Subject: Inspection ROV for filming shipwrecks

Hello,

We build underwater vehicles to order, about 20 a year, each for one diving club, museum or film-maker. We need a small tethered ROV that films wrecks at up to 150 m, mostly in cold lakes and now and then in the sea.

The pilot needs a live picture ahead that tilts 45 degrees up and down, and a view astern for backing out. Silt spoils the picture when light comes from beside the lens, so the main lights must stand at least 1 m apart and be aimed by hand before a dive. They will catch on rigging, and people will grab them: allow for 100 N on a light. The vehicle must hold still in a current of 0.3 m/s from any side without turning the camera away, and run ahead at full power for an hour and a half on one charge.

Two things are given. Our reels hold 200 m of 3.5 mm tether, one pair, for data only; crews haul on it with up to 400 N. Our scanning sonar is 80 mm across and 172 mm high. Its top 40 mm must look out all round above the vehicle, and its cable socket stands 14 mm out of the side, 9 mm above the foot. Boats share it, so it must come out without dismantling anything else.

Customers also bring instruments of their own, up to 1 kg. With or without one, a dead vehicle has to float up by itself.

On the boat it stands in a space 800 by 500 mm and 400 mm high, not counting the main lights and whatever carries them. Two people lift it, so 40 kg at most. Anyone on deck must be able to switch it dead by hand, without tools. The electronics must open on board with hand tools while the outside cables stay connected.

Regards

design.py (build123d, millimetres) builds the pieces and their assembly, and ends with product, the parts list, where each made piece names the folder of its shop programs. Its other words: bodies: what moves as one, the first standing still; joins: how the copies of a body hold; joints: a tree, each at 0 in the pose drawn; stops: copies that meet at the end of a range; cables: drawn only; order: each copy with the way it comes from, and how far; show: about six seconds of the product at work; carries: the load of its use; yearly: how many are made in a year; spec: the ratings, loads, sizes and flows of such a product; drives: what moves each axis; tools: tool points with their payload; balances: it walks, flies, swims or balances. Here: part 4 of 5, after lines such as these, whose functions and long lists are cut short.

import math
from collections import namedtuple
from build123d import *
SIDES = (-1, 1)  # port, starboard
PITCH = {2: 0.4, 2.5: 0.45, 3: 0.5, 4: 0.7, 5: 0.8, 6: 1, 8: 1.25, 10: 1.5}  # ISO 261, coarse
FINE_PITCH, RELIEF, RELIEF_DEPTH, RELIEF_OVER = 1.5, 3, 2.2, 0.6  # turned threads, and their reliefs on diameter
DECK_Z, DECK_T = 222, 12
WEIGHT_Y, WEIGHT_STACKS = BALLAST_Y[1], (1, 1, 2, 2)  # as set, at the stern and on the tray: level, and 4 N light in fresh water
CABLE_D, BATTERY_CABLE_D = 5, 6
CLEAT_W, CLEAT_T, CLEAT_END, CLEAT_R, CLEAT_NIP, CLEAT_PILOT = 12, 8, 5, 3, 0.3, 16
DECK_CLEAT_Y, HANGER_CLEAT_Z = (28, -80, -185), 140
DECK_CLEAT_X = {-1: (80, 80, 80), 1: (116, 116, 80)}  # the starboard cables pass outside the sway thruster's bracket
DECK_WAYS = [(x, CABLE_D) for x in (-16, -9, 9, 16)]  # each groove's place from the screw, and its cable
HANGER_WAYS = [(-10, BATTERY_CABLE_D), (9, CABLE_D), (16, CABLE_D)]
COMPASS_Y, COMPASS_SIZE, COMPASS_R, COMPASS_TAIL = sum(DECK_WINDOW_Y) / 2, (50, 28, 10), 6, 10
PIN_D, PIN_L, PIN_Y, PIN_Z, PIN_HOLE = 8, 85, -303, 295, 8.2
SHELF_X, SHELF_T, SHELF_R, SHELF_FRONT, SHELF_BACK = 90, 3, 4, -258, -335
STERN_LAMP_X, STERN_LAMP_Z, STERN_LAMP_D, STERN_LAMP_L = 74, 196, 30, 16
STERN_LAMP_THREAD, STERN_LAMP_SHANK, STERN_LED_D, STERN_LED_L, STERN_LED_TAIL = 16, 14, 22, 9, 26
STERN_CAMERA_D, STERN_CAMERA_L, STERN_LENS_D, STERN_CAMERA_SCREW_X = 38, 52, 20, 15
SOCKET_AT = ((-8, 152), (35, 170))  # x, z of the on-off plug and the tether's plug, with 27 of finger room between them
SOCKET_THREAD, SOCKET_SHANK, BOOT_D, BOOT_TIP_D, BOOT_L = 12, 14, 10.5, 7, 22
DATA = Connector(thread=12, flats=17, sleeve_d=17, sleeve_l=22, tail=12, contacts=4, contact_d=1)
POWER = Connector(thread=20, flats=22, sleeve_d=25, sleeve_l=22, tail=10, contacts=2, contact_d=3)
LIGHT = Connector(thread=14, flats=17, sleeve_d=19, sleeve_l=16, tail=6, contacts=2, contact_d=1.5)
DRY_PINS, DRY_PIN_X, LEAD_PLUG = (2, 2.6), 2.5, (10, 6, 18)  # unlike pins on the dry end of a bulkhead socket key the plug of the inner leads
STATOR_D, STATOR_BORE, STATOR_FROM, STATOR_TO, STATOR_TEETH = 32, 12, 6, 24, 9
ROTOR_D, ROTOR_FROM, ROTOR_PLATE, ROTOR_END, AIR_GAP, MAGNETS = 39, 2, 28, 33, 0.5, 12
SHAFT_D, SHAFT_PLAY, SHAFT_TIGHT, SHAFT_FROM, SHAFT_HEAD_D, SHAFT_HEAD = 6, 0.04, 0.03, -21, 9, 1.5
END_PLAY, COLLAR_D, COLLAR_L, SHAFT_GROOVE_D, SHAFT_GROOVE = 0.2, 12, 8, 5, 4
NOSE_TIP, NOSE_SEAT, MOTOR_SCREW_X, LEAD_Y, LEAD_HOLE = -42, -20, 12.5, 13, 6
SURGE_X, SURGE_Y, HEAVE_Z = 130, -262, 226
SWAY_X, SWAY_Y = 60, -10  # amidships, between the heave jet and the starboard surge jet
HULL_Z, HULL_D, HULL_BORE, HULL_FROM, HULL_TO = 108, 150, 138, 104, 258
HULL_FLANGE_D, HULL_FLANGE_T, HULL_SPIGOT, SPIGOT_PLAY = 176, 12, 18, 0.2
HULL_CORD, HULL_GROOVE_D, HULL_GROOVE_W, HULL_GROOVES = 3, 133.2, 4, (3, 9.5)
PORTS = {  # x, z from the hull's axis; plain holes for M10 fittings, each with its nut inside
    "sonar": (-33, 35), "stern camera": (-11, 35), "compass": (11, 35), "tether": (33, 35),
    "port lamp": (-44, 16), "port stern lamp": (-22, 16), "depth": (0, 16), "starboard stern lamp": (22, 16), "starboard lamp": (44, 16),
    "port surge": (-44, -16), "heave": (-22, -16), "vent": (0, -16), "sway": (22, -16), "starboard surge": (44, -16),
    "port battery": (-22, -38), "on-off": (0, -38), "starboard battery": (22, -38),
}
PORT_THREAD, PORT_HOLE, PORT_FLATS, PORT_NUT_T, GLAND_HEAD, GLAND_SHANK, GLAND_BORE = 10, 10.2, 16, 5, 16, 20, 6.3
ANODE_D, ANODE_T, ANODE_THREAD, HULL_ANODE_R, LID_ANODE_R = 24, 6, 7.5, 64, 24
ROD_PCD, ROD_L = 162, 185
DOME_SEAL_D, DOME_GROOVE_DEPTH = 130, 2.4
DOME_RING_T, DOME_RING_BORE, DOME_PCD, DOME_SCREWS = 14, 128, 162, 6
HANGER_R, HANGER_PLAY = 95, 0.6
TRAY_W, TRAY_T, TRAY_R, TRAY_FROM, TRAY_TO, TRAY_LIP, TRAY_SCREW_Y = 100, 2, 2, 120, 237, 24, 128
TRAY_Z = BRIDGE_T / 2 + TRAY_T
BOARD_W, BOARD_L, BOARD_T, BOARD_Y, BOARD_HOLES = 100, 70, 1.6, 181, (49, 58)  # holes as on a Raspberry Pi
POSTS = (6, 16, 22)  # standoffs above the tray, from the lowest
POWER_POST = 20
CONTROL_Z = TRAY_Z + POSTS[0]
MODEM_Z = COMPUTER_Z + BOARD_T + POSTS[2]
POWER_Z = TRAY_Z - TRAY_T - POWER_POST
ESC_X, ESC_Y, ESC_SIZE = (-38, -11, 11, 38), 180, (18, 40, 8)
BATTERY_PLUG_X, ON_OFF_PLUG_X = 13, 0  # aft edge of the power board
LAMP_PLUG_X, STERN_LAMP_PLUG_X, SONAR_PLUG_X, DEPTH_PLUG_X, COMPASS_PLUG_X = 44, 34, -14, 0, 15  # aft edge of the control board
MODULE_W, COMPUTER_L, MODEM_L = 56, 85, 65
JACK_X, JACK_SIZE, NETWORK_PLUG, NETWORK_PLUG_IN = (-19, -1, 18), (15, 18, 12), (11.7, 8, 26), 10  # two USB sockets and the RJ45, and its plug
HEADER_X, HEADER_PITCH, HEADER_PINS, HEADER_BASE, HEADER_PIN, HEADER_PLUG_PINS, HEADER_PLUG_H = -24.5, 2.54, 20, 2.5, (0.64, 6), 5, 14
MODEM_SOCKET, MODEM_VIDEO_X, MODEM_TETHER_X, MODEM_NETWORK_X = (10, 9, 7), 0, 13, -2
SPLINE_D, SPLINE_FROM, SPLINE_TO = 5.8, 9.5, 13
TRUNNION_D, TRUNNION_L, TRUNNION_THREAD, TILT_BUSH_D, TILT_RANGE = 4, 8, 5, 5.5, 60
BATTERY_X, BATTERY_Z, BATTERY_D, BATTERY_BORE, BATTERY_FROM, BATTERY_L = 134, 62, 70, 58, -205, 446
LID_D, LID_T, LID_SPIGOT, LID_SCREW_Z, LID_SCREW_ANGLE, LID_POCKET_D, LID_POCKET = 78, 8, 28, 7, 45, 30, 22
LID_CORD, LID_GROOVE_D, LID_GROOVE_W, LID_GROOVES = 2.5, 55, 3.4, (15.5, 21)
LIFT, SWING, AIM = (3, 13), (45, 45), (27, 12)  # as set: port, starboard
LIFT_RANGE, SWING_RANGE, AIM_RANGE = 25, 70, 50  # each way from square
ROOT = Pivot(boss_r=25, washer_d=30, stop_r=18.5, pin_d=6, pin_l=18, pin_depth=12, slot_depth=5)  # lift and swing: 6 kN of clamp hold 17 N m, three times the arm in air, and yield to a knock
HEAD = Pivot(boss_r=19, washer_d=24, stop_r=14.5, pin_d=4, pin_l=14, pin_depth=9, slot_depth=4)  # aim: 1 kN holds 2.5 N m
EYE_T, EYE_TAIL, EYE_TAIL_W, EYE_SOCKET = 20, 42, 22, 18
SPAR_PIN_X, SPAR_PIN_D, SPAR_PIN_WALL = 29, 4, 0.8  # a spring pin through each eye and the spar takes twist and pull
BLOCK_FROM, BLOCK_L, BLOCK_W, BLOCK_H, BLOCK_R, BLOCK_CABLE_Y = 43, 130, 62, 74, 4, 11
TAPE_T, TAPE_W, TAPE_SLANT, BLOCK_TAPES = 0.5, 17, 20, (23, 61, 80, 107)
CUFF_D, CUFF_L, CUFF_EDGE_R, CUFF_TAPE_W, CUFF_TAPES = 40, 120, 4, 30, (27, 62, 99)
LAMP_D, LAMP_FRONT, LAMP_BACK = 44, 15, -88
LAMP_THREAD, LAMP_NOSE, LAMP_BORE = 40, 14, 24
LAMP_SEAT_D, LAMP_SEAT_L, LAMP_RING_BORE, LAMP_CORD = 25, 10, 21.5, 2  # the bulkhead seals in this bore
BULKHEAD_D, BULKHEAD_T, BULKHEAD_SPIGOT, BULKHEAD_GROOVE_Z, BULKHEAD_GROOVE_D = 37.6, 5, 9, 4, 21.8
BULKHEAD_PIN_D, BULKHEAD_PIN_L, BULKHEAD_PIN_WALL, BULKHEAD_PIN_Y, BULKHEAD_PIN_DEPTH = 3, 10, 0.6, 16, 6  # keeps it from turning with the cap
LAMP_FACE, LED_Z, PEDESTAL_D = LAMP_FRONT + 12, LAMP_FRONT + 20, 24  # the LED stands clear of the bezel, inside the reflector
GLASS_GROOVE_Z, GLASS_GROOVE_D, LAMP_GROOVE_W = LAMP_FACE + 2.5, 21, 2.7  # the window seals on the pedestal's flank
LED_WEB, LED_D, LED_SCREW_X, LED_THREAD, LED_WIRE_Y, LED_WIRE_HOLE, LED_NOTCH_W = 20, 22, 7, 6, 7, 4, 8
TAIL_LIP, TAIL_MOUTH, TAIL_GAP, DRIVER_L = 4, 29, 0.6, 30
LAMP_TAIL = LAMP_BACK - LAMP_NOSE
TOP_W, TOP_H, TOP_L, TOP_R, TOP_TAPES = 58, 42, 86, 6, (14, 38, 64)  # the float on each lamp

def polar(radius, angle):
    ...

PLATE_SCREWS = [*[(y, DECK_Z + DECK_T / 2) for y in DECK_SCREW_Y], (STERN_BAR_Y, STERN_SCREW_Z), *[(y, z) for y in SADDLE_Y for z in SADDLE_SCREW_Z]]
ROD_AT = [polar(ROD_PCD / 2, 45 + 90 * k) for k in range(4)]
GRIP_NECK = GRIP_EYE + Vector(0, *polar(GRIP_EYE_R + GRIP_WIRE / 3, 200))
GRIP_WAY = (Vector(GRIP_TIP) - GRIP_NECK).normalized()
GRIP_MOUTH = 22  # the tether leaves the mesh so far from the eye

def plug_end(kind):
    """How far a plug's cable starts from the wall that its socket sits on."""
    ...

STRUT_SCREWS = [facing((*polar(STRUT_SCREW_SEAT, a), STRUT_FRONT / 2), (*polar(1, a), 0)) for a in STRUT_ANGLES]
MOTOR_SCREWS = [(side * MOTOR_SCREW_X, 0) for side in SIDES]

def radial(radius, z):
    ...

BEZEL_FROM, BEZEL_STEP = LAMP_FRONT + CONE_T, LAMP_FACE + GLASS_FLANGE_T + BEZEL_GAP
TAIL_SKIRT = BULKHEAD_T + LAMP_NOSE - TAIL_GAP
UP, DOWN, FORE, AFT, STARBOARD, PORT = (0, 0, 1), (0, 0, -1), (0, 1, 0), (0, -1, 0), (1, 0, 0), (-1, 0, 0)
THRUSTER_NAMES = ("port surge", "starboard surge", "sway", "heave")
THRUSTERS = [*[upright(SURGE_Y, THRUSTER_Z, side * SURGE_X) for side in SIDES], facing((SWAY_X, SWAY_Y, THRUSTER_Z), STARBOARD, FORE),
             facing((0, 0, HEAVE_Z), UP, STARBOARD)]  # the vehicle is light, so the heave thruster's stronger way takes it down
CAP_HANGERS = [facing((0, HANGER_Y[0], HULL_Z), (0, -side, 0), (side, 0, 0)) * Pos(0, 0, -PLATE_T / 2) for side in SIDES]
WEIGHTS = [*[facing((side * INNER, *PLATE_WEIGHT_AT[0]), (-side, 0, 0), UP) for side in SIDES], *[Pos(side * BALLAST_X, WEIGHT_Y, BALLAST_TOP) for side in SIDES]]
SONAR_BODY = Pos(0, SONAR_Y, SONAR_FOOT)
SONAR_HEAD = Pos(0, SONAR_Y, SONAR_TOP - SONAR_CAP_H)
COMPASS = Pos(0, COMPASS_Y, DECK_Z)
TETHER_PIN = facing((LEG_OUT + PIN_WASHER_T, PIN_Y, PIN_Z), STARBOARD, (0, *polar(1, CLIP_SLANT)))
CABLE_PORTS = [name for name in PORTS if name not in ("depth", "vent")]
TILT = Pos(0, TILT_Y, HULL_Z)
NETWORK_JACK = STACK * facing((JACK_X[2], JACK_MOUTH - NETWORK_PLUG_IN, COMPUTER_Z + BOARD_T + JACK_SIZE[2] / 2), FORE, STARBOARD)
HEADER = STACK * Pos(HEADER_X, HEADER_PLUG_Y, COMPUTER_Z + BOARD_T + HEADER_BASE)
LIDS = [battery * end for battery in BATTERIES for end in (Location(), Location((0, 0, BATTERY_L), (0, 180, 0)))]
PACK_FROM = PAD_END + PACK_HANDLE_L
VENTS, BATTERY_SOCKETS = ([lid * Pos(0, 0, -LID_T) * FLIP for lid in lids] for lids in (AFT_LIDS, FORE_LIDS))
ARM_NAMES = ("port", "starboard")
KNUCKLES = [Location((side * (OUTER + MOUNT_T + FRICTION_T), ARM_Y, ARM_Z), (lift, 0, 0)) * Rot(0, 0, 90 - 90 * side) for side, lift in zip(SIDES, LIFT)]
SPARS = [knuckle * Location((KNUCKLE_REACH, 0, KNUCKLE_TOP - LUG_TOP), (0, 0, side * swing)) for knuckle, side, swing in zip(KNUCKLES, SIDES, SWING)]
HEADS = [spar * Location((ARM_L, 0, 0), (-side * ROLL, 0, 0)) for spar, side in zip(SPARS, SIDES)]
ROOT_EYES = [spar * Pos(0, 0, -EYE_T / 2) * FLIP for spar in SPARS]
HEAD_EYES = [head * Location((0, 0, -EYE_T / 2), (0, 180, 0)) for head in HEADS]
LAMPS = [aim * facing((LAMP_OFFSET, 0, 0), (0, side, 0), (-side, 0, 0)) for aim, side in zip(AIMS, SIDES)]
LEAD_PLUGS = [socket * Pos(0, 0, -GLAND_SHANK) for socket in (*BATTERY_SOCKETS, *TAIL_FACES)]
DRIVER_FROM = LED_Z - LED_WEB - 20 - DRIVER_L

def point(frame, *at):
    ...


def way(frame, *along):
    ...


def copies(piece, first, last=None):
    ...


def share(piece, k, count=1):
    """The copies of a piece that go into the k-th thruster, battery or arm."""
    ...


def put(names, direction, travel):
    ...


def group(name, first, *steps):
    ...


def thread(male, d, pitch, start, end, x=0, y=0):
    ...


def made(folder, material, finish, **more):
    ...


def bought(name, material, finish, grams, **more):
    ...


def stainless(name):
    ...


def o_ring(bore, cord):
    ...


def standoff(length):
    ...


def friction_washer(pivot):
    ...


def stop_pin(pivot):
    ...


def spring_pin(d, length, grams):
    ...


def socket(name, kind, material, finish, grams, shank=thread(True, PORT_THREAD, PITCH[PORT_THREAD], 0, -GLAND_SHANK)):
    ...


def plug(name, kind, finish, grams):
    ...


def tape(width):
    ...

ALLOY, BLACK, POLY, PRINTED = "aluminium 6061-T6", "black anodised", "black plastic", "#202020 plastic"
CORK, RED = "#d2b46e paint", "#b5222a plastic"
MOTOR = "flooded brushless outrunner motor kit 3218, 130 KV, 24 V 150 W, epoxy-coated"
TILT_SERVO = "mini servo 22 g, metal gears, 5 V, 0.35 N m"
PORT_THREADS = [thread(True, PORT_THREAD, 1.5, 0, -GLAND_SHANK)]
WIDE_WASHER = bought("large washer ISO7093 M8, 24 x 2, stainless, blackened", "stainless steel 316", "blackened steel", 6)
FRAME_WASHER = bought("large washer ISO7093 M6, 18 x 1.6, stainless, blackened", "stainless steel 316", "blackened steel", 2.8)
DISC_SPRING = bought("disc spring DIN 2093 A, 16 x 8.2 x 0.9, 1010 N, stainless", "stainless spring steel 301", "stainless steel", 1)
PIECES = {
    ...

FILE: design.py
    "Motor stator": bought(MOTOR, "copper on silicon steel", "copper", 92),
    "Motor rotor": bought(MOTOR, "stainless steel 430", "stainless steel", 88, threads=[thread(False, 3, 0.5, ROTOR_END, ROTOR_PLATE, x) for x, _ in MOTOR_SCREWS]),
    "Thruster shaft": made("thruster_shaft", "stainless steel 316", "stainless steel"),
    "Shaft collar": bought("shaft collar DIN 705 A, 6 x 12 x 8, stainless", "stainless steel 316", "stainless steel", 5,
                           threads=[{"male": False, "d": 4, "pitch": 0.7, "from": [0, -COLLAR_D / 2, 0], "to": [0, -SHAFT_D / 2, 0]}]),
    "Collar screw": stainless("ISO4026 M4x4"),
    "Left propeller": made("left_propeller", "PA12", PRINTED),
    "Right propeller": made("right_propeller", "PA12", PRINTED),
    "Propeller screw": stainless("ISO4762 M3x8"),
    "Nose screw": stainless("ISO4762 M3x20"),
    "Strut screw": stainless("TAPPING 2.9x13"),
    "Thruster bracket": made("thruster_bracket", "PA12", PRINTED),
    "Heave bracket": made("heave_bracket", "PA12", PRINTED),
    "Pad insert": {"bought": "INSERT M4x8"},
    "Pad screw": stainless("ISO10642 M4x14"),
    "Bracket insert": {"bought": "INSERT M5x7"},
    "Thruster screw": stainless("ISO10642 M5x20"),

    "Hull tube": made("hull_tube", ALLOY, BLACK),
    "Rear cap": made("rear_cap", ALLOY, BLACK),
    "Front ring": made("front_ring", ALLOY, BLACK, threads=[thread(False, 5, PITCH[5], 0, -HULL_FLANGE_T, x, y) for x, y in ROD_AT]),
    "Hull O-ring": o_ring(133, HULL_CORD),
    "Dome O-ring": o_ring(DOME_SEAL_D, HULL_CORD),
    "Dome": bought("optical dome port 126 x 5, flange 146 x 9.5, acrylic", "acrylic", "clear", 190),
    "Dome ring": made("dome_ring", ALLOY, BLACK),
    "Dome screw": stainless("ISO4762 M4x25"),
    "Tie rod": stainless(f"ROD M5x{ROD_L}"),
    "Tie rod nut": stainless("ISO7040 M5"),
    "Rear cap washer": stainless("ISO7089 M5"),
    "Rear cap screw": stainless("ISO4762 M5x25"),
    "Penetrator": bought("compression cable gland (penetrator) M10 x 1.5 x 20 with its face O-ring, anodised, rated 300 m", "aluminium", BLACK, 8, threads=PORT_THREADS),
    "Vent plug": bought("vent and relief plug M10 x 1.5 x 20 with its O-rings, anodised", "aluminium", BLACK, 10, threads=PORT_THREADS),
    "Depth sensor": bought("pressure and temperature sensor 30 bar, I2C, M10 x 1.5 x 20 with its O-ring, anodised", "aluminium", BLACK, 11, threads=PORT_THREADS),
    "Port nut": stainless("ISO4035 M10"),
    "Anode": bought(f"sacrificial anode {ANODE_D} x {ANODE_T}, aluminium-zinc-indium, for fresh and salt water", "aluminium", "aluminium", 7),
    "Anode screw": stainless("ISO7380 M5x12"),

    "Heat bridge": made("heat_bridge", ALLOY, "aluminium"),
    "Bridge screw": stainless("ISO4762 M4x35"),
    "Tray": made("tray", "aluminium 5052-H32", "aluminium"),
    "Tray screw": stainless("ISO7380 M4x12"),
    "Grommet": bought("rubber grommet for a 6 mm hole, 6 x 4, 2 mm panel", "rubber NBR", "black rubber", 0.2),
    "Motor controller": bought("brushless speed controller, reversing, 35 V 20 A, on thermal tape", "FR4", "#2050a0 plastic", 14),
    "Power board post": bought(f"hexagon standoff M2.5 x {POWER_POST}, female-female, 5 across flats, brass", "brass", "brass", 3,
                               threads=[thread(False, 2.5, 0.45, 0, POWER_POST / 2), thread(False, 2.5, 0.45, POWER_POST, POWER_POST / 2)]),
    "Control board post": standoff(POSTS[0]),
    "Computer post": standoff(POSTS[1]),
    "Modem post": standoff(POSTS[2]),
    "Power board": made("power_board", "FR4", "green"),
    "Control board": made("control_board", "FR4", "green"),
    "Computer": bought("single-board computer 85 x 56, 5 V 4 W", "FR4", "#1c7a3c plastic", 45),
    "Network plug": bought("RJ45 plug of a thin patch lead", "PC", "blue plastic", 2),
    "Header plug": bought("crimp housing 2 x 5, 2.54 mm pitch, with its contacts", "PA6", POLY, 1),
    "Tether modem": bought("two-wire tether modem 65 x 56 with network port, video encoder and current-limited camera supply, 12 V 3 W", "FR4", "#1c4a8a plastic", 35),
    "Board screw": stainless("ISO4762 M2.5x6"),
    "Camera frame": made("camera_frame", "PA12", PRINTED),
    "Camera frame screw": stainless("TAPPING 2.9x9.5"),
    "Servo case": bought(TILT_SERVO, "pa6, glass-filled", POLY, 21),
    "Servo output": bought(TILT_SERVO, "brass", "brass", 1, threads=[thread(False, 2.5, 0.45, SPLINE_TO, SPLINE_TO - 5)]),
    "Servo horn": bought("single-arm servo horn, 25-tooth spline, nylon", "PA6", "white plastic", 0.3),
    "Camera cradle": made("camera_cradle", "PA12", PRINTED),
    "Spline screw": stainless("ISO4762 M2.5x6"),
    "Tilt bush": bought("flanged plain bush 4 x 5.5 x 4, flange 9.5, plastic", "filled pa6 with solid lubricant", "dark grey plastic", 0.1),
    "Cradle insert": {"bought": f"INSERT M3x{TRUNNION_THREAD}"},
    "Trunnion screw": bought(f"shoulder screw {TRUNNION_D} x {TRUNNION_L}, M3 x {TRUNNION_THREAD}, stainless", "stainless steel 316", "stainless steel", 1.9,
                             threads=[thread(True, 3, PITCH[3], 0, -TRUNNION_THREAD)]),
    "Bow camera": bought("colour board camera 32 x 32 with M12 lens, 5 V 1 W", "FR4", POLY, 17),
    "Module screw": stainless("TAPPING 2.2x6.5"),
    "Desiccant": bought("silica gel sachet 5 g, self-adhesive", "silica gel", "white plastic", 5),
    "Leak probe": bought("leak sensor probe, self-adhesive", "FR4", "#d8c8a0 plastic", 1),

    "Battery tube": made("battery_tube", ALLOY, BLACK),
    "Battery cap": made("battery_cap", ALLOY, BLACK),
    "Battery O-ring": o_ring(LID_GROOVE_D, LID_CORD),
    "Battery cap screw": stainless("ISO10642 M4x12"),
    "Battery pack": bought("lithium-ion battery pack 7S5P, 25.2 V 13 Ah, with protection board (one port for charge and discharge), 30 A fuse, thermistor and leads, in an insulating sleeve",
                           "lithium-ion cells in PVC", "#2a62c0 plastic", 1750),
    "Pack handle": made("pack_handle", "PA12", PRINTED),
    "Pack pad": made("pack_pad", "foam", "dark grey foam"),  # soft EPDM sponge
    "Battery socket": socket("bulkhead socket 25 A, M10 x 1.5 x 20 with its face O-ring, anodised", POWER, "aluminium", BLACK, 22),
    "Lead plug": bought("keyed two-pole lead plug 25 A with spring contacts, for the dry end of a bulkhead socket", "PA6", "yellow plastic", 2),
    "Battery plug": plug("cable plug 25 A", POWER, POLY, 20),
    "Battery strap": made("battery_strap", "stainless steel 316", "stainless steel"),
    "Strap screw": stainless("TAPPING 4.8x19"),

    "Arm mount": made("arm_mount", ALLOY, BLACK),
    "Mount washer": FRAME_WASHER,
    "Mount screw": stainless("ISO7380 M6x25"),
    "Knuckle": made("knuckle", ALLOY, BLACK),
    "Friction washer": friction_washer(ROOT),
    "Stop pin": stop_pin(ROOT),
    "Pivot washer": WIDE_WASHER,
    "Conical washer": bought("conical spring washer DIN 6796 M8, 8.4 x 18 x 2, stainless", "stainless spring steel 301", "stainless steel", 3.1),
    "Lift screw": stainless("ISO4762 M8x25"),
    "Aim friction washer": friction_washer(HEAD),
    "Aim stop pin": stop_pin(HEAD),
    "Disc spring": DISC_SPRING,
    "Pivot screw": {**stainless("ISO7380 M8x35"), "finish": "blackened steel"},
    "Root eye": made("root_eye", ALLOY, BLACK),
    "Head eye": made("head_eye", ALLOY, BLACK),
    "Spar pin": spring_pin(SPAR_PIN_D, EYE_TAIL_W, 1.4),
    "Port spar": made("port_spar", "aluminium 7075-T6", BLACK),  # 100 N on the lamp take it to 0.57 of its yield
    "Starboard spar": made("starboard_spar", "aluminium 7075-T6", BLACK),
    "Root float": made("root_float", "foam", CORK),
    "Root float tape": tape(TAPE_W),
    "Net float": made("net_float", "foam", "#e6c25a paint"),
    "Cable tie": bought("cable tie 3.6 x 140, nylon, 180 N", "PA6", POLY, 0.7, flexible=True),
    "Cuff float": made("cuff_float", "foam", CORK),
    "Cuff tape": tape(CUFF_TAPE_W),
    "Lamp clamp": made("lamp_clamp", ALLOY, BLACK),
    "Pinch screw": stainless("ISO4762 M5x20"),

    "Lamp body": made("lamp_body", ALLOY, BLACK, threads=[thread(True, LAMP_THREAD, FINE_PITCH, BEZEL_FROM + RELIEF, LAMP_FACE),
                                                          thread(True, LAMP_THREAD, FINE_PITCH, LAMP_BACK - RELIEF, LAMP_TAIL)]),
    "Reflector": made("reflector", "aluminium 1050-H14", "aluminium"),
    "Lamp bezel": made("lamp_bezel", ALLOY, "anodised aluminium", threads=[thread(False, LAMP_THREAD, FINE_PITCH, BEZEL_FROM, BEZEL_STEP - RELIEF)]),
    "Lamp window": made("lamp_window", "acrylic", "clear"),
    "Lamp bulkhead": made("lamp_bulkhead", ALLOY, BLACK),
    "Bulkhead pin": spring_pin(BULKHEAD_PIN_D, BULKHEAD_PIN_L, 0.3),
    "Lamp cap": made("lamp_cap", ALLOY, BLACK, threads=[thread(False, LAMP_THREAD, FINE_PITCH, TAIL_SKIRT, RELIEF)]),
    "Window O-ring": o_ring(GLASS_GROOVE_D, LAMP_CORD),
    "Lamp O-ring": o_ring(LAMP_RING_BORE, LAMP_CORD),
    "Lamp socket": socket("bulkhead socket 5 A, M10 x 1.5 x 20 with its face O-ring, anodised", LIGHT, "aluminium", BLACK, 13),
    "Lamp plug": plug("cable plug 5 A", LIGHT, POLY, 9),
    "Lamp LED": bought("LED lamp module 18 V 12 W on a notched 22 mm aluminium board", "aluminium", "#fff6e0 plastic", 3),
    "LED screw": stainless("ISO4762 M2.5x6"),
    "Lamp driver": bought("constant-current LED driver, 20 to 36 V in, 700 mA, potted", "epoxy", POLY, 22),
    "Lamp float": made("lamp_float", "foam", CORK),
    "Lamp float tape": tape(TAPE_W),
}

PROPELLERS = ["Left propeller-1", *copies("Right propeller", 1, 3)]
SIDE_PLATES = ["Port plate-1", "Starboard plate-1"]
SPAR_RODS = ["Port spar-1", "Starboard spar-1"]
THRUSTER_BRACKETS = [*copies("Thruster bracket", 1, 3), "Heave bracket-1"]
HULL_NUTS = len(PORTS)  # the port nuts that follow are those of the battery caps, and then of the lamps
BODIES = {"frame": ["Deck-1"], "sonar head": ["Sonar transducer-1"], "tether grip": ["Tether grip-1"],
          "camera": ["Servo output-1", "Servo horn-1", "Camera cradle-1", "Spline screw-1", "Cradle insert-1", "Trunnion screw-1", "Bow camera-1", *copies("Module screw", 1, 4)]}
JOINTS = [
    {"name": "camera tilt", "type": "hinge", "on": "frame", "moves": "camera", "at": TILT.position, "axis": STARBOARD, "range": [-TILT_RANGE, TILT_RANGE]},
    {"name": "sonar scan", "type": "hinge", "on": "frame", "moves": "sonar head", "at": SONAR_HEAD.position, "axis": UP},
    {"name": "tether grip", "type": "hinge", "on": "frame", "moves": "tether grip", "at": (0, PIN_Y, PIN_Z), "axis": STARBOARD, "slack": True, "holds_by": "load"},  # its eye hangs on the pin, and follows the tether's pull
]
DRIVES = [
    {"joint": "camera tilt", "by": ["Servo case-1", "Servo output-1"], "rated": 0.12, "peak": 0.35, "speed": 60},
    {"joint": "sonar scan", "by": ["Sonar body-1", "Sonar transducer-1"], "rated": 0.05, "peak": 0.08, "speed": 90},
]
STOPS = []
# The pivot, set, propeller, nose and thruster screws go in with thread-locker, which is not listed
JOINS = [
    ["Sonar clamp-1", "Sonar body-1", "clamp"], ["Sonar yoke-1", "Sonar body-1", "clamp"], ["Tether pin clip-1", "Tether pin-1", "clamp"],
    ["Tilt bush-1", "Camera frame-1", "press"], ["Cradle insert-1", "Camera cradle-1", "press"], ["Desiccant-1", "Camera frame-1", "glue"], ["Leak probe-1", "Rear cap-1", "glue"],
    *[[insert, "Deck-1", "press"] for insert in copies("Deck insert", 1, 4)],
    *[[nut, "Deck-1", "press"] for nut in copies("Barrel nut", 1, 8)], *[[nut, "Stern bar-1", "glue"] for nut in copies("Barrel nut", 9, 10)],
    *[[nut, f"Saddle-{k + 1}", "press"] for k in range(2) for nut in copies("Barrel nut", 11 + 4 * k, 14 + 4 * k)],
    *[[f"Barrel nut-{19 + k}", f"Cap hanger-{k + 1}", "press"] for k in range(2)], *[[nut, "Hull hanger-1", "press"] for nut in copies("Barrel nut", 21, 22)],
    *[[nut, "Ballast tray-1", "press"] for nut in copies("Barrel nut", 23, 26)], *[[nut, "Sonar clamp-1", "press"] for nut in copies("Barrel nut", 27, 28)],
    ["Network plug-1", "Computer-1", "snap"], ["Header plug-1", "Computer-1", "press"],
    *[[controller, "Tray-1", "glue"] for controller in copies("Motor controller", 1, 4)],
    *[[f"Stern lamp LED-{k}", f"Stern lamp body-{k}", "glue"] for k in (1, 2)],
    *[[f"Pack pad-{k}", f"Battery cap-{k}", "glue"] for k in range(1, 5)],  # self-adhesive; the packs squeeze them by a quarter
    *[[f"Pack handle-{k}", f"Battery pack-{k}", "glue"] for k in (1, 2)],
    *[[lead, socket, "press"] for lead, socket in zip(copies("Lead plug", 1, 4), [*copies("Battery socket", 1, 2), *copies("Lamp socket", 1, 2)])],
    *[[strap, f"Battery tube-{k % 2 + 1}", "clamp"] for k, strap in enumerate(copies("Battery strap", 1, 4))],
]

for k, (name, thruster) in enumerate(zip(THRUSTER_NAMES, THRUSTERS)):
    n = k + 1
    BODIES[f"{name} rotor"] = [f"Motor rotor-{n}", f"Thruster shaft-{n}", f"Shaft collar-{n}", f"Collar screw-{n}", PROPELLERS[k], *share("Propeller screw", k, 2)]
    JOINTS.append({"name": name, "type": "hinge", "on": "frame", "moves": f"{name} rotor", "at": thruster.position, "axis": way(thruster, 0, 0, 1)})
    DRIVES.append({"joint": name, "by": [f"Motor stator-{n}", f"Motor rotor-{n}"], "rated": 0.38, "peak": 0.55, "speed": 14400})  # 36 N of thrust at 2400 rpm, less 5 N for the guards
    JOINS += [[f"Motor stator-{n}", f"Bearing tube-{n}", "glue"], [f"Thruster shaft-{n}", f"Motor rotor-{n}", "press"],  # its head lies shut in between rotor and propeller
              *[[bush, f"Bearing tube-{n}", "press"] for bush in share("Thruster bush", k, 2)],
              *[[insert, f"Nozzle-{n}", "press"] for insert in share("Pad insert", k, 4)],
              *[[insert, THRUSTER_BRACKETS[k], "press"] for insert in share("Bracket insert", k, 2)]]

for k, (name, side) in enumerate(zip(ARM_NAMES, SIDES)):
    n, spar = k + 1, SPAR_RODS[k]
    washers, pins = [*share("Friction washer", k, 2), f"Aim friction washer-{n}"], [*share("Stop pin", k, 2), f"Aim stop pin-{n}"]  # lift, swing, aim
    BODIES[f"{name} knuckle"] = [f"Knuckle-{n}", f"Lift screw-{n}", f"Pivot screw-{n}", *washers[:2], *pins[:2], *share("Pivot washer", k, 2), *share("Conical washer", k, 2)]
    BODIES[f"{name} arm"] = [*[f"{piece}-{n}" for piece in ("Root eye", "Head eye", "Root float", "Cuff float")], spar, f"Spar pin-{n}", f"Spar pin-{n + 2}",
                             *share("Root float tape", k, len(BLOCK_TAPES)), *share("Cuff tape", k, len(CUFF_TAPES)), *share("Net float", k, 2), *share("Cable tie", k, 2)]
    BODIES[f"{name} lamp"] = [*[f"{piece}-{n}" for piece in ("Lamp clamp", "Lamp body", "Reflector", "Lamp bezel", "Lamp window", "Lamp cap", "Lamp LED", "Lamp driver", "Lamp float")],
                              washers[2], pins[2], f"Disc spring-{n}", f"Pivot screw-{n + 2}", f"Pinch screw-{n}",
                              *[f"{piece}-{n}" for piece in ("Window O-ring", "Lamp O-ring", "Lamp bulkhead", "Bulkhead pin", "Lamp socket", "Lamp plug")],
                              f"Port nut-{HULL_NUTS + len(LIDS) + n}", f"Lead plug-{n + 2}",
                              *share("LED screw", k, 2), *share("Lamp float tape", k, len(TOP_TAPES))]
    for washer, pin, (motion, base, moves, frame, axis, reach, setting, slotted) in zip(washers, pins, (
            ("lift", "frame", f"{name} knuckle", KNUCKLES[k], STARBOARD, LIFT_RANGE, LIFT[k], f"Arm mount-{n}"),
            ("swing", f"{name} knuckle", f"{name} arm", SPARS[k], way(SPARS[k], 0, 0, side), SWING_RANGE, SWING[k], f"Root eye-{n}"),
            ("aim", f"{name} arm", f"{name} lamp", HEADS[k], way(HEADS[k], 0, 0, -side), AIM_RANGE, AIM[k], f"Head eye-{n}"))):
        ends = [-reach - setting, reach - setting]
        JOINTS.append({"name": f"{name} {motion}", "type": "hinge", "on": base, "moves": moves, "at": frame.position, "axis": axis, "range": ends, "holds_by": [washer, slotted]})
        STOPS += [{"joint": f"{name} {motion}", "at": end, "between": [pin, slotted]} for end in ends]
    JOINS += [*[[pin, f"{seat}-{n}", "press"] for pin, seat in zip(pins, ("Knuckle", "Knuckle", "Lamp clamp"))],
              [f"Lamp clamp-{n}", f"Lamp body-{n}", "clamp"], [f"Lamp driver-{n}", f"Lamp body-{n}", "glue"], [f"Bulkhead pin-{n}", f"Lamp body-{n}", "press"], [f"Cuff float-{n}", spar, "glue"],
              *[join for eye, pin in ((f"Root eye-{n}", f"Spar pin-{n}"), (f"Head eye-{n}", f"Spar pin-{n + 2}")) for join in ([spar, eye, "glue"], [pin, eye, "press"], [pin, spar, "press"])],
              [f"Root float-{n}", spar, "glue"], *[[band, f"Root float-{n}", "glue"] for band in share("Root float tape", k, len(BLOCK_TAPES))],
              *[[band, f"Cuff float-{n}", "glue"] for band in share("Cuff tape", k, len(CUFF_TAPES))],
              *[[band, held, "glue"] for band in share("Lamp float tape", k, len(TOP_TAPES)) for held in (f"Lamp float-{n}", f"Lamp body-{n}")],
              *[[tie, held, "tie"] for tie, net in zip(share("Cable tie", k, 2), share("Net float", k, 2)) for held in (net, spar)]]


def thruster_steps(k):
    n, frame = k + 1, THRUSTERS[k]
    tail, nose, pad = way(frame, 0, 0, 1), way(frame, 0, 0, -1), way(frame, 0, 1, 0)
    front_bush, rear_bush = share("Thruster bush", k, 2)
    return [
        group(f"rotor {n}", f"Motor rotor-{n}", put(f"Thruster shaft-{n}", tail, 60)),
        group(f"nozzle {n}", f"Nozzle-{n}", put(share("Pad insert", k, 4), pad, 12)),
        group(f"bracket {n}", THRUSTER_BRACKETS[k], put(share("Bracket insert", k, 2), UP, 10)),
        group(f"thruster {n}", f"Bearing tube-{n}", put(front_bush, nose, 10), put(rear_bush, tail, 10), put(f"Motor stator-{n}", tail, 30),
              put(f"Strut ring-{n}", nose, 15), put(f"@rotor {n}", tail, 55), put(f"Shaft collar-{n}", nose, 15), put(f"Collar screw-{n}", way(frame, 0, -1, 0), 60),
              put(f"Nose cone-{n}", nose, 15), put(share("Nose screw", k, 2), nose, 45), put(PROPELLERS[k], tail, 40), put(share("Propeller screw", k, 2), tail, 35),
              put(f"@nozzle {n}", tail, 80), *[put(screw, way(frame * seat, 0, 0, 1), 20) for screw, seat in zip(share("Strut screw", k, 4), STRUT_SCREWS)],
              put(f"@bracket {n}", pad, 10), put(share("Pad screw", k, 4), pad, 18)),
    ]


def battery_steps(k):
    n = k + 1
    caps = [group(f"pack {n}", f"Battery pack-{n}", put(f"Pack handle-{n}", FORE, 10))]
    steps = [put(f"@pack {n}", FORE, BATTERY_L)]
    for j, out, inward, fitting, more in ((2 * k + 1, AFT, FORE, f"Vent plug-{n + 1}", [put(f"Anode-{n + 1}", AFT, 20), put(f"Anode screw-{n + 1}", AFT, 20)]),
                                          (2 * k + 2, FORE, AFT, f"Battery socket-{n}", [put(f"Lead plug-{n}", AFT, 30)])):
        caps.append(group(f"battery cap {j}", f"Battery cap-{j}", put(share("Battery O-ring", j - 1, 2), inward, 25), put(fitting, out, 30), put(f"Port nut-{HULL_NUTS + j}", inward, 30),
                          put(f"Pack pad-{j}", inward, 10), *more))
        steps += [put(f"@battery cap {j}", out, 45),
                  *[put(screw, way(LIDS[j - 1] * seat, 0, 0, 1), 20) for screw, seat in zip(share("Battery cap screw", j - 1, 2), radial(1, 0))]]
    return [*caps, group(f"battery {n}", f"Battery tube-{n}", *steps)]


def weight_steps(k):
    n, above, below = k + 1, way(WEIGHTS[k], 0, 0, 1), way(WEIGHTS[k], 0, 0, -1)
    first = sum(WEIGHT_STACKS[:k]) + 1
    return [put(f"Weight washer-{n}", below, 70), put(f"Weight bolt-{n}", below, 130),
            *[put(weight, above, 70) for weight in copies("Trim weight", first, first + WEIGHT_STACKS[k] - 1)], put(f"Weight spring-{n}", above, 55), put(f"Wing nut-{n}", above, 55)]


def pivot_steps(number, screw, out):
    return [put(f"Pivot washer-{number}", out, 10), put(f"Conical washer-{number}", out, 10), put(screw, out, 40)]


def arm_steps(k):
    n, lift, swing = k + 1, 2 * k + 1, 2 * k + 2
    beam, back, above, along = way(LAMPS[k], 0, 0, 1), way(LAMPS[k], 0, 0, -1), way(LAMPS[k], 0, 1, 0), way(SPARS[k], 1, 0, 0)
    up, inboard, outboard = way(SPARS[k], 0, 0, 1), (-SIDES[k], 0, 0), (SIDES[k], 0, 0)
    lower_float, upper_float = share("Net float", k, 2)
    return [
        group(f"lamp clamp {n}", f"Lamp clamp-{n}", put(f"Aim stop pin-{n}", above, 50)),
        group(f"lamp bulkhead {n}", f"Lamp bulkhead-{n}", put(f"Lamp O-ring-{n}", beam, 10), put(f"Lamp socket-{n}", back, 30), put(f"Port nut-{HULL_NUTS + len(LIDS) + n}", beam, 25),
              put(f"Lead plug-{n + 2}", beam, 10)),
        group(f"lamp {n}", f"Lamp body-{n}", put(f"Lamp LED-{n}", beam, 15), put(share("LED screw", k, 2), beam, 20), put(f"Lamp driver-{n}", back, 110),
              put(f"@lamp clamp {n}", beam, 50), put(f"Pinch screw-{n}", above, 45), put(f"Reflector-{n}", beam, 20), put(f"Window O-ring-{n}", beam, 50),
              put(f"Lamp window-{n}", beam, 50), put(f"Lamp bezel-{n}", beam, 65), put(f"Bulkhead pin-{n}", back, 10), put(f"@lamp bulkhead {n}", back, 35), put(f"Lamp cap-{n}", back, 40),
              put(f"Lamp float-{n}", above, 60), {"put": share("Lamp float tape", k, len(TOP_TAPES)), "in_place": "wound"}),
        group(f"arm {n}", SPAR_RODS[k], put(f"Cuff float-{n}", along, 150), {"put": share("Cuff tape", k, len(CUFF_TAPES)), "in_place": "wound"},
              put(f"Root eye-{n}", way(SPARS[k], -1, 0, 0), 30), put(f"Spar pin-{n}", way(ROOT_EYES[k], 0, 1, 0), 40),
              put(f"Head eye-{n}", along, 30), put(f"Spar pin-{n + 2}", way(HEAD_EYES[k], 0, 1, 0), 40),
              put(f"Root float-{n}", up, 35), {"put": share("Root float tape", k, len(BLOCK_TAPES)), "in_place": "wound"},
              put(upper_float, up, 70), put(lower_float, way(SPARS[k], 0, 0, -1), 30), {"put": share("Cable tie", k, 2), "in_place": "threaded"}),
        group(f"knuckle {n}", f"Knuckle-{n}", put(f"Stop pin-{lift}", inboard, 16), put(f"Stop pin-{swing}", up, 16), put(f"Friction washer-{lift}", inboard, 10),
              put(f"Arm mount-{n}", inboard, 10), *pivot_steps(lift, f"Lift screw-{n}", inboard)),
        group(f"side {n}", SIDE_PLATES[k], put(f"@knuckle {n}", outboard, 20), put(share("Mount washer", k, 4), inboard, 10), put(share("Mount screw", k, 4), inboard, 30), *weight_steps(k)),
    ]


def arm_fitting_steps(k):
    n, swing = k + 1, 2 * k + 2
    up, above, below = way(SPARS[k], 0, 0, 1), way(HEADS[k], 0, 0, 1), way(HEADS[k], 0, 0, -1)
    return [put(f"Friction washer-{swing}", up, 100), put(f"@arm {n}", up, 120), *pivot_steps(swing, f"Pivot screw-{n}", up),
            put(f"Aim friction washer-{n}", below, 30), put(f"@lamp {n}", below, 120), put(f"Disc spring-{n}", above, 10), put(f"Pivot screw-{n + 2}", above, 40),
            put(f"Lamp plug-{n}", way(LAMPS[k], 0, 0, -1), 20)]


ORDER = [
    *[step for k in range(4) for step in thruster_steps(k)],
    group("cradle", "Camera cradle-1", put("Cradle insert-1", STARBOARD, 8), put("Servo horn-1", PORT, 8)),
    group("camera head", "Camera frame-1", put("Tilt bush-1", PORT, 10), put("@cradle", FORE, 40), put(["Servo case-1", "Servo output-1"], PORT, 45),
          put(copies("Module screw", 5, 6), PORT, 35), {"put": ["Spline screw-1"], "path": [[8, 0, 0], [0, 30, 0]]}, put("Trunnion screw-1", STARBOARD, 45),
          put("Bow camera-1", FORE, 30), put(copies("Module screw", 1, 4), FORE, 40), put("Desiccant-1", FORE, 55)),
    group("tray", "Tray-1", put(copies("Grommet", 1, 4), UP, 8), put("@camera head", FORE, 10), put(copies("Camera frame screw", 1, 2), AFT, 140), put(copies("Motor controller", 1, 4), DOWN, 70),
          put(copies("Control board post", 1, 4), UP, 60), put(copies("Power board post", 1, 4), DOWN, 70), put("Power board-1", DOWN, 50), put(copies("Board screw", 5, 8), DOWN, 50),
          put("Control board-1", UP, 50), put(copies("Computer post", 1, 4), UP, 50), put("Computer-1", UP, 30), put(copies("Modem post", 1, 4), UP, 30),
          put("Header plug-1", UP, 30), put("Network plug-1", FORE, 80), put("Tether modem-1", UP, 15), put(copies("Board screw", 1, 4), UP, 15)),
    *[group(f"cap hanger {k + 1}", f"Cap hanger-{k + 1}", put(f"Barrel nut-{19 + k}", way(hanger, 0, 0, 1), 20)) for k, hanger in enumerate(CAP_HANGERS)],
    group("hull hanger", "Hull hanger-1", put(copies("Barrel nut", 21, 22), FORE, 20)),
    group("rear cap", "Rear cap-1", put("@cap hanger 1", AFT, 25), put("@cap hanger 2", AFT, 25), put(copies("Rear cap washer", 1, 4), AFT, 10), put(copies("Rear cap screw", 1, 4), AFT, 30),
          put(copies("Hull O-ring", 1, 2), FORE, 20), put("Anode-1", AFT, 10), put("Anode screw-1", AFT, 20),
          put([*copies("Penetrator", 1, len(CABLE_PORTS)), "Vent plug-1", "Depth sensor-1"], AFT, 25), put(copies("Port nut", 1, HULL_NUTS), FORE, 25),
          put("Leak probe-1", FORE, 10), put("Heat bridge-1", FORE, 20), put(copies("Bridge screw", 1, 2), FORE, 40), put("@tray", FORE, 25), put(copies("Tray screw", 1, 2), UP, 120)),
    group("hull", "Front ring-1", put(copies("Hull O-ring", 3, 4), AFT, 20), put("Dome O-ring-1", FORE, 6), put("Dome-1", FORE, 6), put("Dome ring-1", FORE, 70),
          put(copies("Dome screw", 1, DOME_SCREWS), FORE, 80), put(copies("Tie rod", 1, 4), AFT, 35), put("Hull tube-1", AFT, 180)),
    *[step for k in range(2) for step in battery_steps(k)],
    *[group(f"saddle {k + 1}", f"Saddle-{k + 1}", put(copies("Barrel nut", 11 + 4 * k, 14 + 4 * k), AFT, 20)) for k in range(2)],
    group("ballast tray", "Ballast tray-1", put(copies("Barrel nut", 23, 26), UP, 20), *weight_steps(2), *weight_steps(3)),
    group("rack", "@ballast tray", *[step for k, out in enumerate((AFT, FORE)) for step in (
              put(f"@saddle {k + 1}", out, 20), *[put(copies(piece, 2 * len(PLATE_SCREWS) + 2 * k + 1, 2 * len(PLATE_SCREWS) + 2 * k + 2), out, 40) for piece in ("Frame washer", "Frame screw")])],
          put("@battery 1", UP, 80), put("@battery 2", UP, 80), put(copies("Battery strap", 1, 4), UP, 40), put(copies("Strap screw", 1, 8), UP, 60)),
    group("sonar clamp", "Sonar clamp-1", put(copies("Barrel nut", 27, 28), UP, 20), put("Sonar yoke-1", FORE, 20),
          put(copies("Sonar clamp washer", 1, 2), FORE, 50), put(copies("Sonar clamp bolt", 1, 2), FORE, 95)),  # left slack until the sonar is in
    group("stern bar", "Stern bar-1", put(copies("Barrel nut", 9, 10), AFT, 15), put("Tether bracket-1", AFT, 25), put(copies("Tether bracket screw", 1, 2), FORE, 25)),
    group("stern", "Stern bracket-1", put(["On-off socket-1", "Tether socket-1"], AFT, 45), put(copies("Socket nut", 1, 2), FORE, 80), put(copies("Stern lamp body", 1, 2), AFT, 35),
          put(copies("Stern lamp LED", 1, 2), AFT, 40), put(copies("Stern lamp nut", 1, 2), FORE, 80), put("Stern camera-1", FORE, 85), put(copies("Stern camera screw", 1, 2), AFT, 30)),
    *[step for k in range(2) for step in arm_steps(k)],
    {"put": ["Deck-1"]}, put(copies("Deck insert", 1, 4), DOWN, 15), put(copies("Barrel nut", 1, 8), UP, 15),
    put("@stern bar", UP, 20), put("@stern", DOWN, 20), put([*copies("Stern bar screw", 1, 2), *copies("Stern bracket screw", 1, 2)], DOWN, 125),
    put("@sonar clamp", DOWN, 120), put(copies("Sonar screw", 1, 4), UP, 160), put("Compass-1", DOWN, 120), put(copies("Compass screw", 1, 2), DOWN, 120),
    *[put(f"@thruster {k + 1}", DOWN, 200) for k in (3, 2, 1, 0)], put(copies("Thruster screw", 1, 8), UP, 150),
    put("@rear cap", DOWN, 200), put("@hull hanger", FORE, 70), put(copies("Hanger screw", 1, 4), UP, 170),
    put([*copies("Deck cleat", 1, 3), *copies("Deck cleat", 5, 6)], DOWN, 220), {"put": ["Deck cleat-4"], "path": [[0, 0, -7], [0, 45, 0], [0, 0, -220]]},  # round the sway nozzle
    put(copies("Cleat screw", 1, 6), DOWN, 220),
    *[step for k, out in enumerate((PORT, STARBOARD)) for step in (put(share("Hanger cleat", k, 2), out, 110), put(copies("Cleat screw", 7 + 2 * k, 8 + 2 * k), out, 110))],
    put("@side 1", PORT, 70), put("@side 2", STARBOARD, 70), put("@rack", DOWN, 110),
    *[put(share(piece, k, len(PLATE_SCREWS)), out, 90) for k, out in enumerate((PORT, STARBOARD)) for piece in ("Frame washer", "Frame screw")],
    put("Float-1", UP, 135), put(copies("Float sleeve", 1, 4), UP, 130), put(copies("Deck disc", 1, 4), UP, 60), put(copies("Float washer", 1, 4), UP, 60), put(copies("Float bolt", 1, 4), UP, 145),
    *[step for k in range(2) for step in arm_fitting_steps(k)],
    put("@hull", FORE, 260), put(copies("Tie rod nut", 3, 4), AFT, 25),  # tube and dome come off without any other piece, and lay all the boards, fuses and O-rings bare
    *[{"put": [f"Tie rod nut-{k}"], "path": [[0, -45, 0], [side * 30, 0, 0], [0, 0, -70]]} for k, side in enumerate(SIDES, 1)],  # between the legs of the ballast tray
    {**put(["Sonar body-1", "Sonar cap-1", "Sonar transducer-1"], UP, 150), "turn": {"at": SONAR_BODY.position, "axis": UP, "angle": -90}},
    {"put": ["Sonar plug-1"], "path": [[-30, 0, 0], [0, 0, -45], [-160, 0, 0]]},  # through the fore window
    group("tether pin", "Tether pin-1", put("Tether pin washer-2", PORT, 90)),
    put("Tether grip-1", AFT, 60), put("@tether pin", STARBOARD, 100), put("Tether pin washer-1", PORT, 25), put("Tether pin clip-1", way(TETHER_PIN, -1, 0, 0), 30),
    put(copies("Battery plug", 1, 2), FORE, 25), put(["On-off plug-1", "Tether plug-1"], AFT, 25),
]


def cable(d, finish, *corners):
    """A cable along straight lines through corners, bent round at each. A body's name before a corner holds for those that follow."""
    body, path = "frame", []
    for corner in corners:
        if isinstance(corner, str):
            body = corner
        else:
            path.append((body, Vector(corner)))
    ways = [(b - a).normalized() for (_, a), (_, b) in zip(path, path[1:])]
    through = [[*path[0], ways[0]]]
    for (body, corner), before, after in zip(path[1:], ways, ways[1:]):
        reach = (3 * d + 0.5) * math.tan(math.radians(before.get_angle(after)) / 2)
        for spot, heading in ((corner - before * reach, before), (corner + after * reach, after)):
            if (spot - through[-1][1]).length > 0.5:
                through.append([body, spot, heading])
    return {"d": d, "finish": finish, "through": [*through, [*path[-1], ways[-1]]]}


def in_hull(*corners):
    return [(x, y, HULL_Z + z) for x, y, z in corners]


BOARD_AFT, BOARD_FORE = BOARD_Y - BOARD_L / 2, BOARD_Y + BOARD_L / 2
CONTROL_PLUG_Z, POWER_PLUG_Z, BATTERY_PLUG_Z, MODEM_PLUG_Z = CONTROL_Z + BOARD_T + 2.5, POWER_Z - BOARD_T - 3.5, POWER_Z - BOARD_T - 7, MODEM_Z - MODEM_SOCKET[2] / 2
MODEM_AFT, MODEM_FORE = BOARD_Y - MODEM_L / 2, BOARD_Y + MODEM_L / 2
ESC_Z = TRAY_Z - TRAY_T - ESC_SIZE[2] / 2
RUBBER, POLES = "black rubber", ("red plastic", "black plastic")
FORE_TURN, BATTERY_TURN, AFT_TURN, HEAVE_TURN = 60, 57.5, 52, 45  # y of the layers in which the cables fan out behind the rear cap
LANE_Z = DECK_Z - (CABLE_D - CLEAT_NIP) / 2
LEAD_OUT = -23  # where a motor's cable leaves its nose cone
PROBE_TURN, PROBE_LANE_X, PROBE_LANE_Z = 230, 53, -29  # the leak probe's leads pass round the tray's edge, and aft beside the power board


def through_port(name, x, y, z, turn_y, bend_y=119):
    """From a socket inside the hull, out through its penetrator, to the first bend behind the rear cap."""
    px, pz = PORTS[name]
    return in_hull((x, y, z), (x, y - 7.5, z), (px, bend_y, pz), (px, turn_y, pz))


def lane(side, groove, to=DECK_CLEAT_Y[-1] - 15):
    """Up to the deck, and aft through its cleats, above the jets."""
    fore, middle, aft = (side * (x + DECK_WAYS[groove][0]) for x in DECK_CLEAT_X[side])
    jog = [(middle, DECK_CLEAT_Y[1] - 15), (aft, DECK_CLEAT_Y[2] + 15)] if middle != aft else []
    return [(x, y, LANE_Z) for x, y in ((fore, AFT_TURN), *jog, (aft, to))]


def along_hull(side, groove, start, end):
    """Ahead through the cleats of the hangers."""
    z, d = HANGER_WAYS[groove]
    return [(side * (HANGER_R + (d - CLEAT_NIP) / 2), y, HANGER_CLEAT_Z + z) for y in (start, end)]


def motor_cable(k, controller, turn_y, *corners):
    thruster = THRUSTERS[k]
    start = through_port(THRUSTER_NAMES[k], ESC_X[controller], ESC_Y - ESC_SIZE[1] / 2, ESC_Z, turn_y, 128)
    return cable(CABLE_D, RUBBER, *start, *corners, point(thruster, 0, LEAD_Y, LEAD_OUT), point(thruster, 0, LEAD_Y, STATOR_FROM - 3))


def lamp_cable(k):
    """It slides in the groove of the root float; a loop under the knuckle and one inside the frame feed all three pivots."""
    name, side, spar, lamp = ARM_NAMES[k], SIDES[k], SPARS[k], LAMPS[k]
    y, tail = -side * BLOCK_CABLE_Y, LAMP_TAIL - BULKHEAD_T - plug_end(LIGHT)
    return cable(CABLE_D, RUBBER, *through_port(f"{name} lamp", side * LAMP_PLUG_X, BOARD_AFT, CONTROL_PLUG_Z, FORE_TURN),
                 *along_hull(side, 1, FORE_TURN, 274), (side * 145, 274, 149), (side * 150, 140, 145), (side * 240, 150, 140),
                 f"{name} arm", point(spar, 40, y, -115), point(spar, BLOCK_FROM + 4, y, -3), point(spar, BLOCK_FROM + BLOCK_L + 8, y, -3), point(spar, 270, 2 * y, -3), point(spar, 420, 7 * y, -30),
                 f"{name} lamp", point(lamp, side * 40, -10, tail - 16), point(lamp, 0, 0, tail - 16), point(lamp, 0, 0, tail))


def battery_cable(k):
    side, tail = SIDES[k], point(BATTERY_SOCKETS[k], 0, 0, plug_end(POWER))
    bend = tail + Vector(0, 24, 0)
    return cable(BATTERY_CABLE_D, RUBBER, *through_port(f"{ARM_NAMES[k]} battery", side * BATTERY_PLUG_X, BOARD_AFT, BATTERY_PLUG_Z, BATTERY_TURN), (side * 88, BATTERY_TURN, 72),
                 *along_hull(side, 0, BATTERY_TURN, bend.Y), bend, tail)


def coiled_leads(d, body, plug, gap, radius, turns, steps=24):
    """A red and a black lead that cross the gap behind a lead plug in a coil, so that the plug can be drawn out to where fingers reach it."""
    def spot(share, start):
        wave = math.sin(math.tau * share) / math.tau
        swell = DRY_PIN_X + (radius - DRY_PIN_X) * math.sin(math.pi * share) ** 2
        return point(plug, *polar(swell, start + 360 * turns * (share - wave)), -LEAD_PLUG[2] - gap * (share + wave / 2))

    return [{"d": d, "finish": colour, "through": [[body, spot(k / steps, start), (spot((k + 0.01) / steps, start) - spot((k - 0.01) / steps, start)).normalized()] for k in range(steps + 1)]}
            for start, colour in zip((0, 180), POLES)]


GRIP_BEND = GRIP_NECK + GRIP_WAY * GRIP_MOUTH
(ON_OFF_X, ON_OFF_Z), (TETHER_X, TETHER_Z) = SOCKET_AT
TETHER_TAIL = SHELF_BACK - plug_end(DATA)
BOOT_END = SHELF_BACK + SOCKET_SHANK + BOOT_L
NETWORK_END, HEADER_TOP = point(NETWORK_JACK, 0, 0, NETWORK_PLUG[2]), point(HEADER, 0, 0, HEADER_PLUG_H)
COMPASS_END = point(COMPASS, COMPASS_SIZE[0] / 2 + COMPASS_TAIL, 0, -COMPASS_SIZE[2] / 2)
LEAD_FROM = GLAND_SHANK + LEAD_PLUG[2]  # from the face of a bulkhead socket to its inner leads

# Supply rails
#   25.2 V (21 to 29.4), 25 A rated, 35 A for a second: both packs (wet-mate plugs, 6 mm cables, Mega-Fit), each through an ideal diode, and then the 30 A fuse of the power board.
#     No pack can charge the other, a loose plug's pins are dead, and either pack can carry the whole load. The controllers freewheel; a suppressor takes what they give back.
#     A pack is charged in its tube, with the vent open, through the tube's socket.
#     Switched: through a 3 A fuse and the on-off plug at the stern. It feeds the two converters (0.9 A), charges the drives' capacitors through 4.7 ohm,
#       and 0.2 s later closes the main relay (30 A at 30 V DC). Pulling the plug cuts the drives and everything else.
#     Behind the relay: four motor controllers (20 A each; 5.6 A rated, 8 A peak; XT30), each with a 5 mm three-core cable to its stator.
#     Behind the relay and a 7.5 A fuse (2 A at 21 V), each with a self-resetting fuse of its own on the control board:
#       the arm lamps (0.6 A each), the stern lamps (0.15 A each) and the sonar (0.2 A).
#   12 V, 1 A: converter on the control board, for the tether modem and, through its current limit, the stern camera.
#   5 V, 2 A: converter on the control board, for its own logic, the computer, bow camera, tilt servo, leak probe and, through a self-resetting fuse, the compass and the depth sensor.
# The control board pulses the motor controllers and the servo from its timers, switches the lamps, reads the sensors, talks RS-485 to the sonar on a port of its own,
# and stops all thrust one second after the link is lost. A buffer lifts the computer's 3.3 V serial line to 5 V, and a divider lowers the answer. The tether carries data only.
# Each cable passes its gland with bare crimp contacts, which then click into their housing.
# Plugs at the control board: JST XH for sonar and modem, GH for the leak probe, VH from the power board, PH for the rest.
CABLES = [
    *[battery_cable(k) for k in range(2)],
    *[lead for plug in LEAD_PLUGS[:2] for lead in coiled_leads(2.5, "frame", plug, PACK_FROM + LID_T - LEAD_FROM, 22, 1.5)],
    *[motor_cable(k, controller, AFT_TURN, *lane(SIDES[k], 3), (SIDES[k] * SURGE_X, SURGE_Y - LEAD_OUT, 205)) for k, controller in enumerate((0, 3))],
    motor_cable(2, 2, HEAVE_TURN, *[(SWAY_X + LEAD_OUT, y, HEAVE_Z + LEAD_OUT) for y in (HEAVE_TURN, SWAY_Y)]),
    motor_cable(3, 1, HEAVE_TURN, (0, HEAVE_TURN, HEAVE_Z + LEAD_OUT)),
    *[lamp_cable(k) for k in range(2)],

    *[lead for name, plug in zip(ARM_NAMES, LEAD_PLUGS[2:]) for lead in coiled_leads(1.2, f"{name} lamp", plug, DRIVER_FROM - LAMP_TAIL + BULKHEAD_T - LEAD_FROM, 10.5, 2.5)],
    *[cable(1.2, colour, f"{name} lamp", point(lamp, side * 0.7, LED_WIRE_Y, DRIVER_FROM + DRIVER_L), *[point(lamp, side * x, LED_WIRE_Y, LED_Z + BOARD_T + 0.6) for x in (0.7, 6)])
      for name, lamp in zip(ARM_NAMES, LAMPS) for side, colour in zip(SIDES, POLES)],
    *[cable(CABLE_D, RUBBER, *through_port(f"{name} stern lamp", side * STERN_LAMP_PLUG_X, BOARD_AFT, CONTROL_PLUG_Z, AFT_TURN), *lane(side, groove, to=-215),
            (side * STERN_LAMP_X, -280, STERN_LAMP_Z), (side * STERN_LAMP_X, SHELF_BACK - STERN_LAMP_L + STERN_LED_L + STERN_LED_TAIL, STERN_LAMP_Z)) for name, side, groove in zip(ARM_NAMES, SIDES, (1, 2))],
    cable(CABLE_D, RUBBER, *through_port("stern camera", MODEM_VIDEO_X, MODEM_AFT, MODEM_PLUG_Z, AFT_TURN), *lane(-1, 0), (0, -258, STERN_LAMP_Z), (0, SHELF_BACK + SHELF_T + STERN_CAMERA_L, STERN_LAMP_Z)),
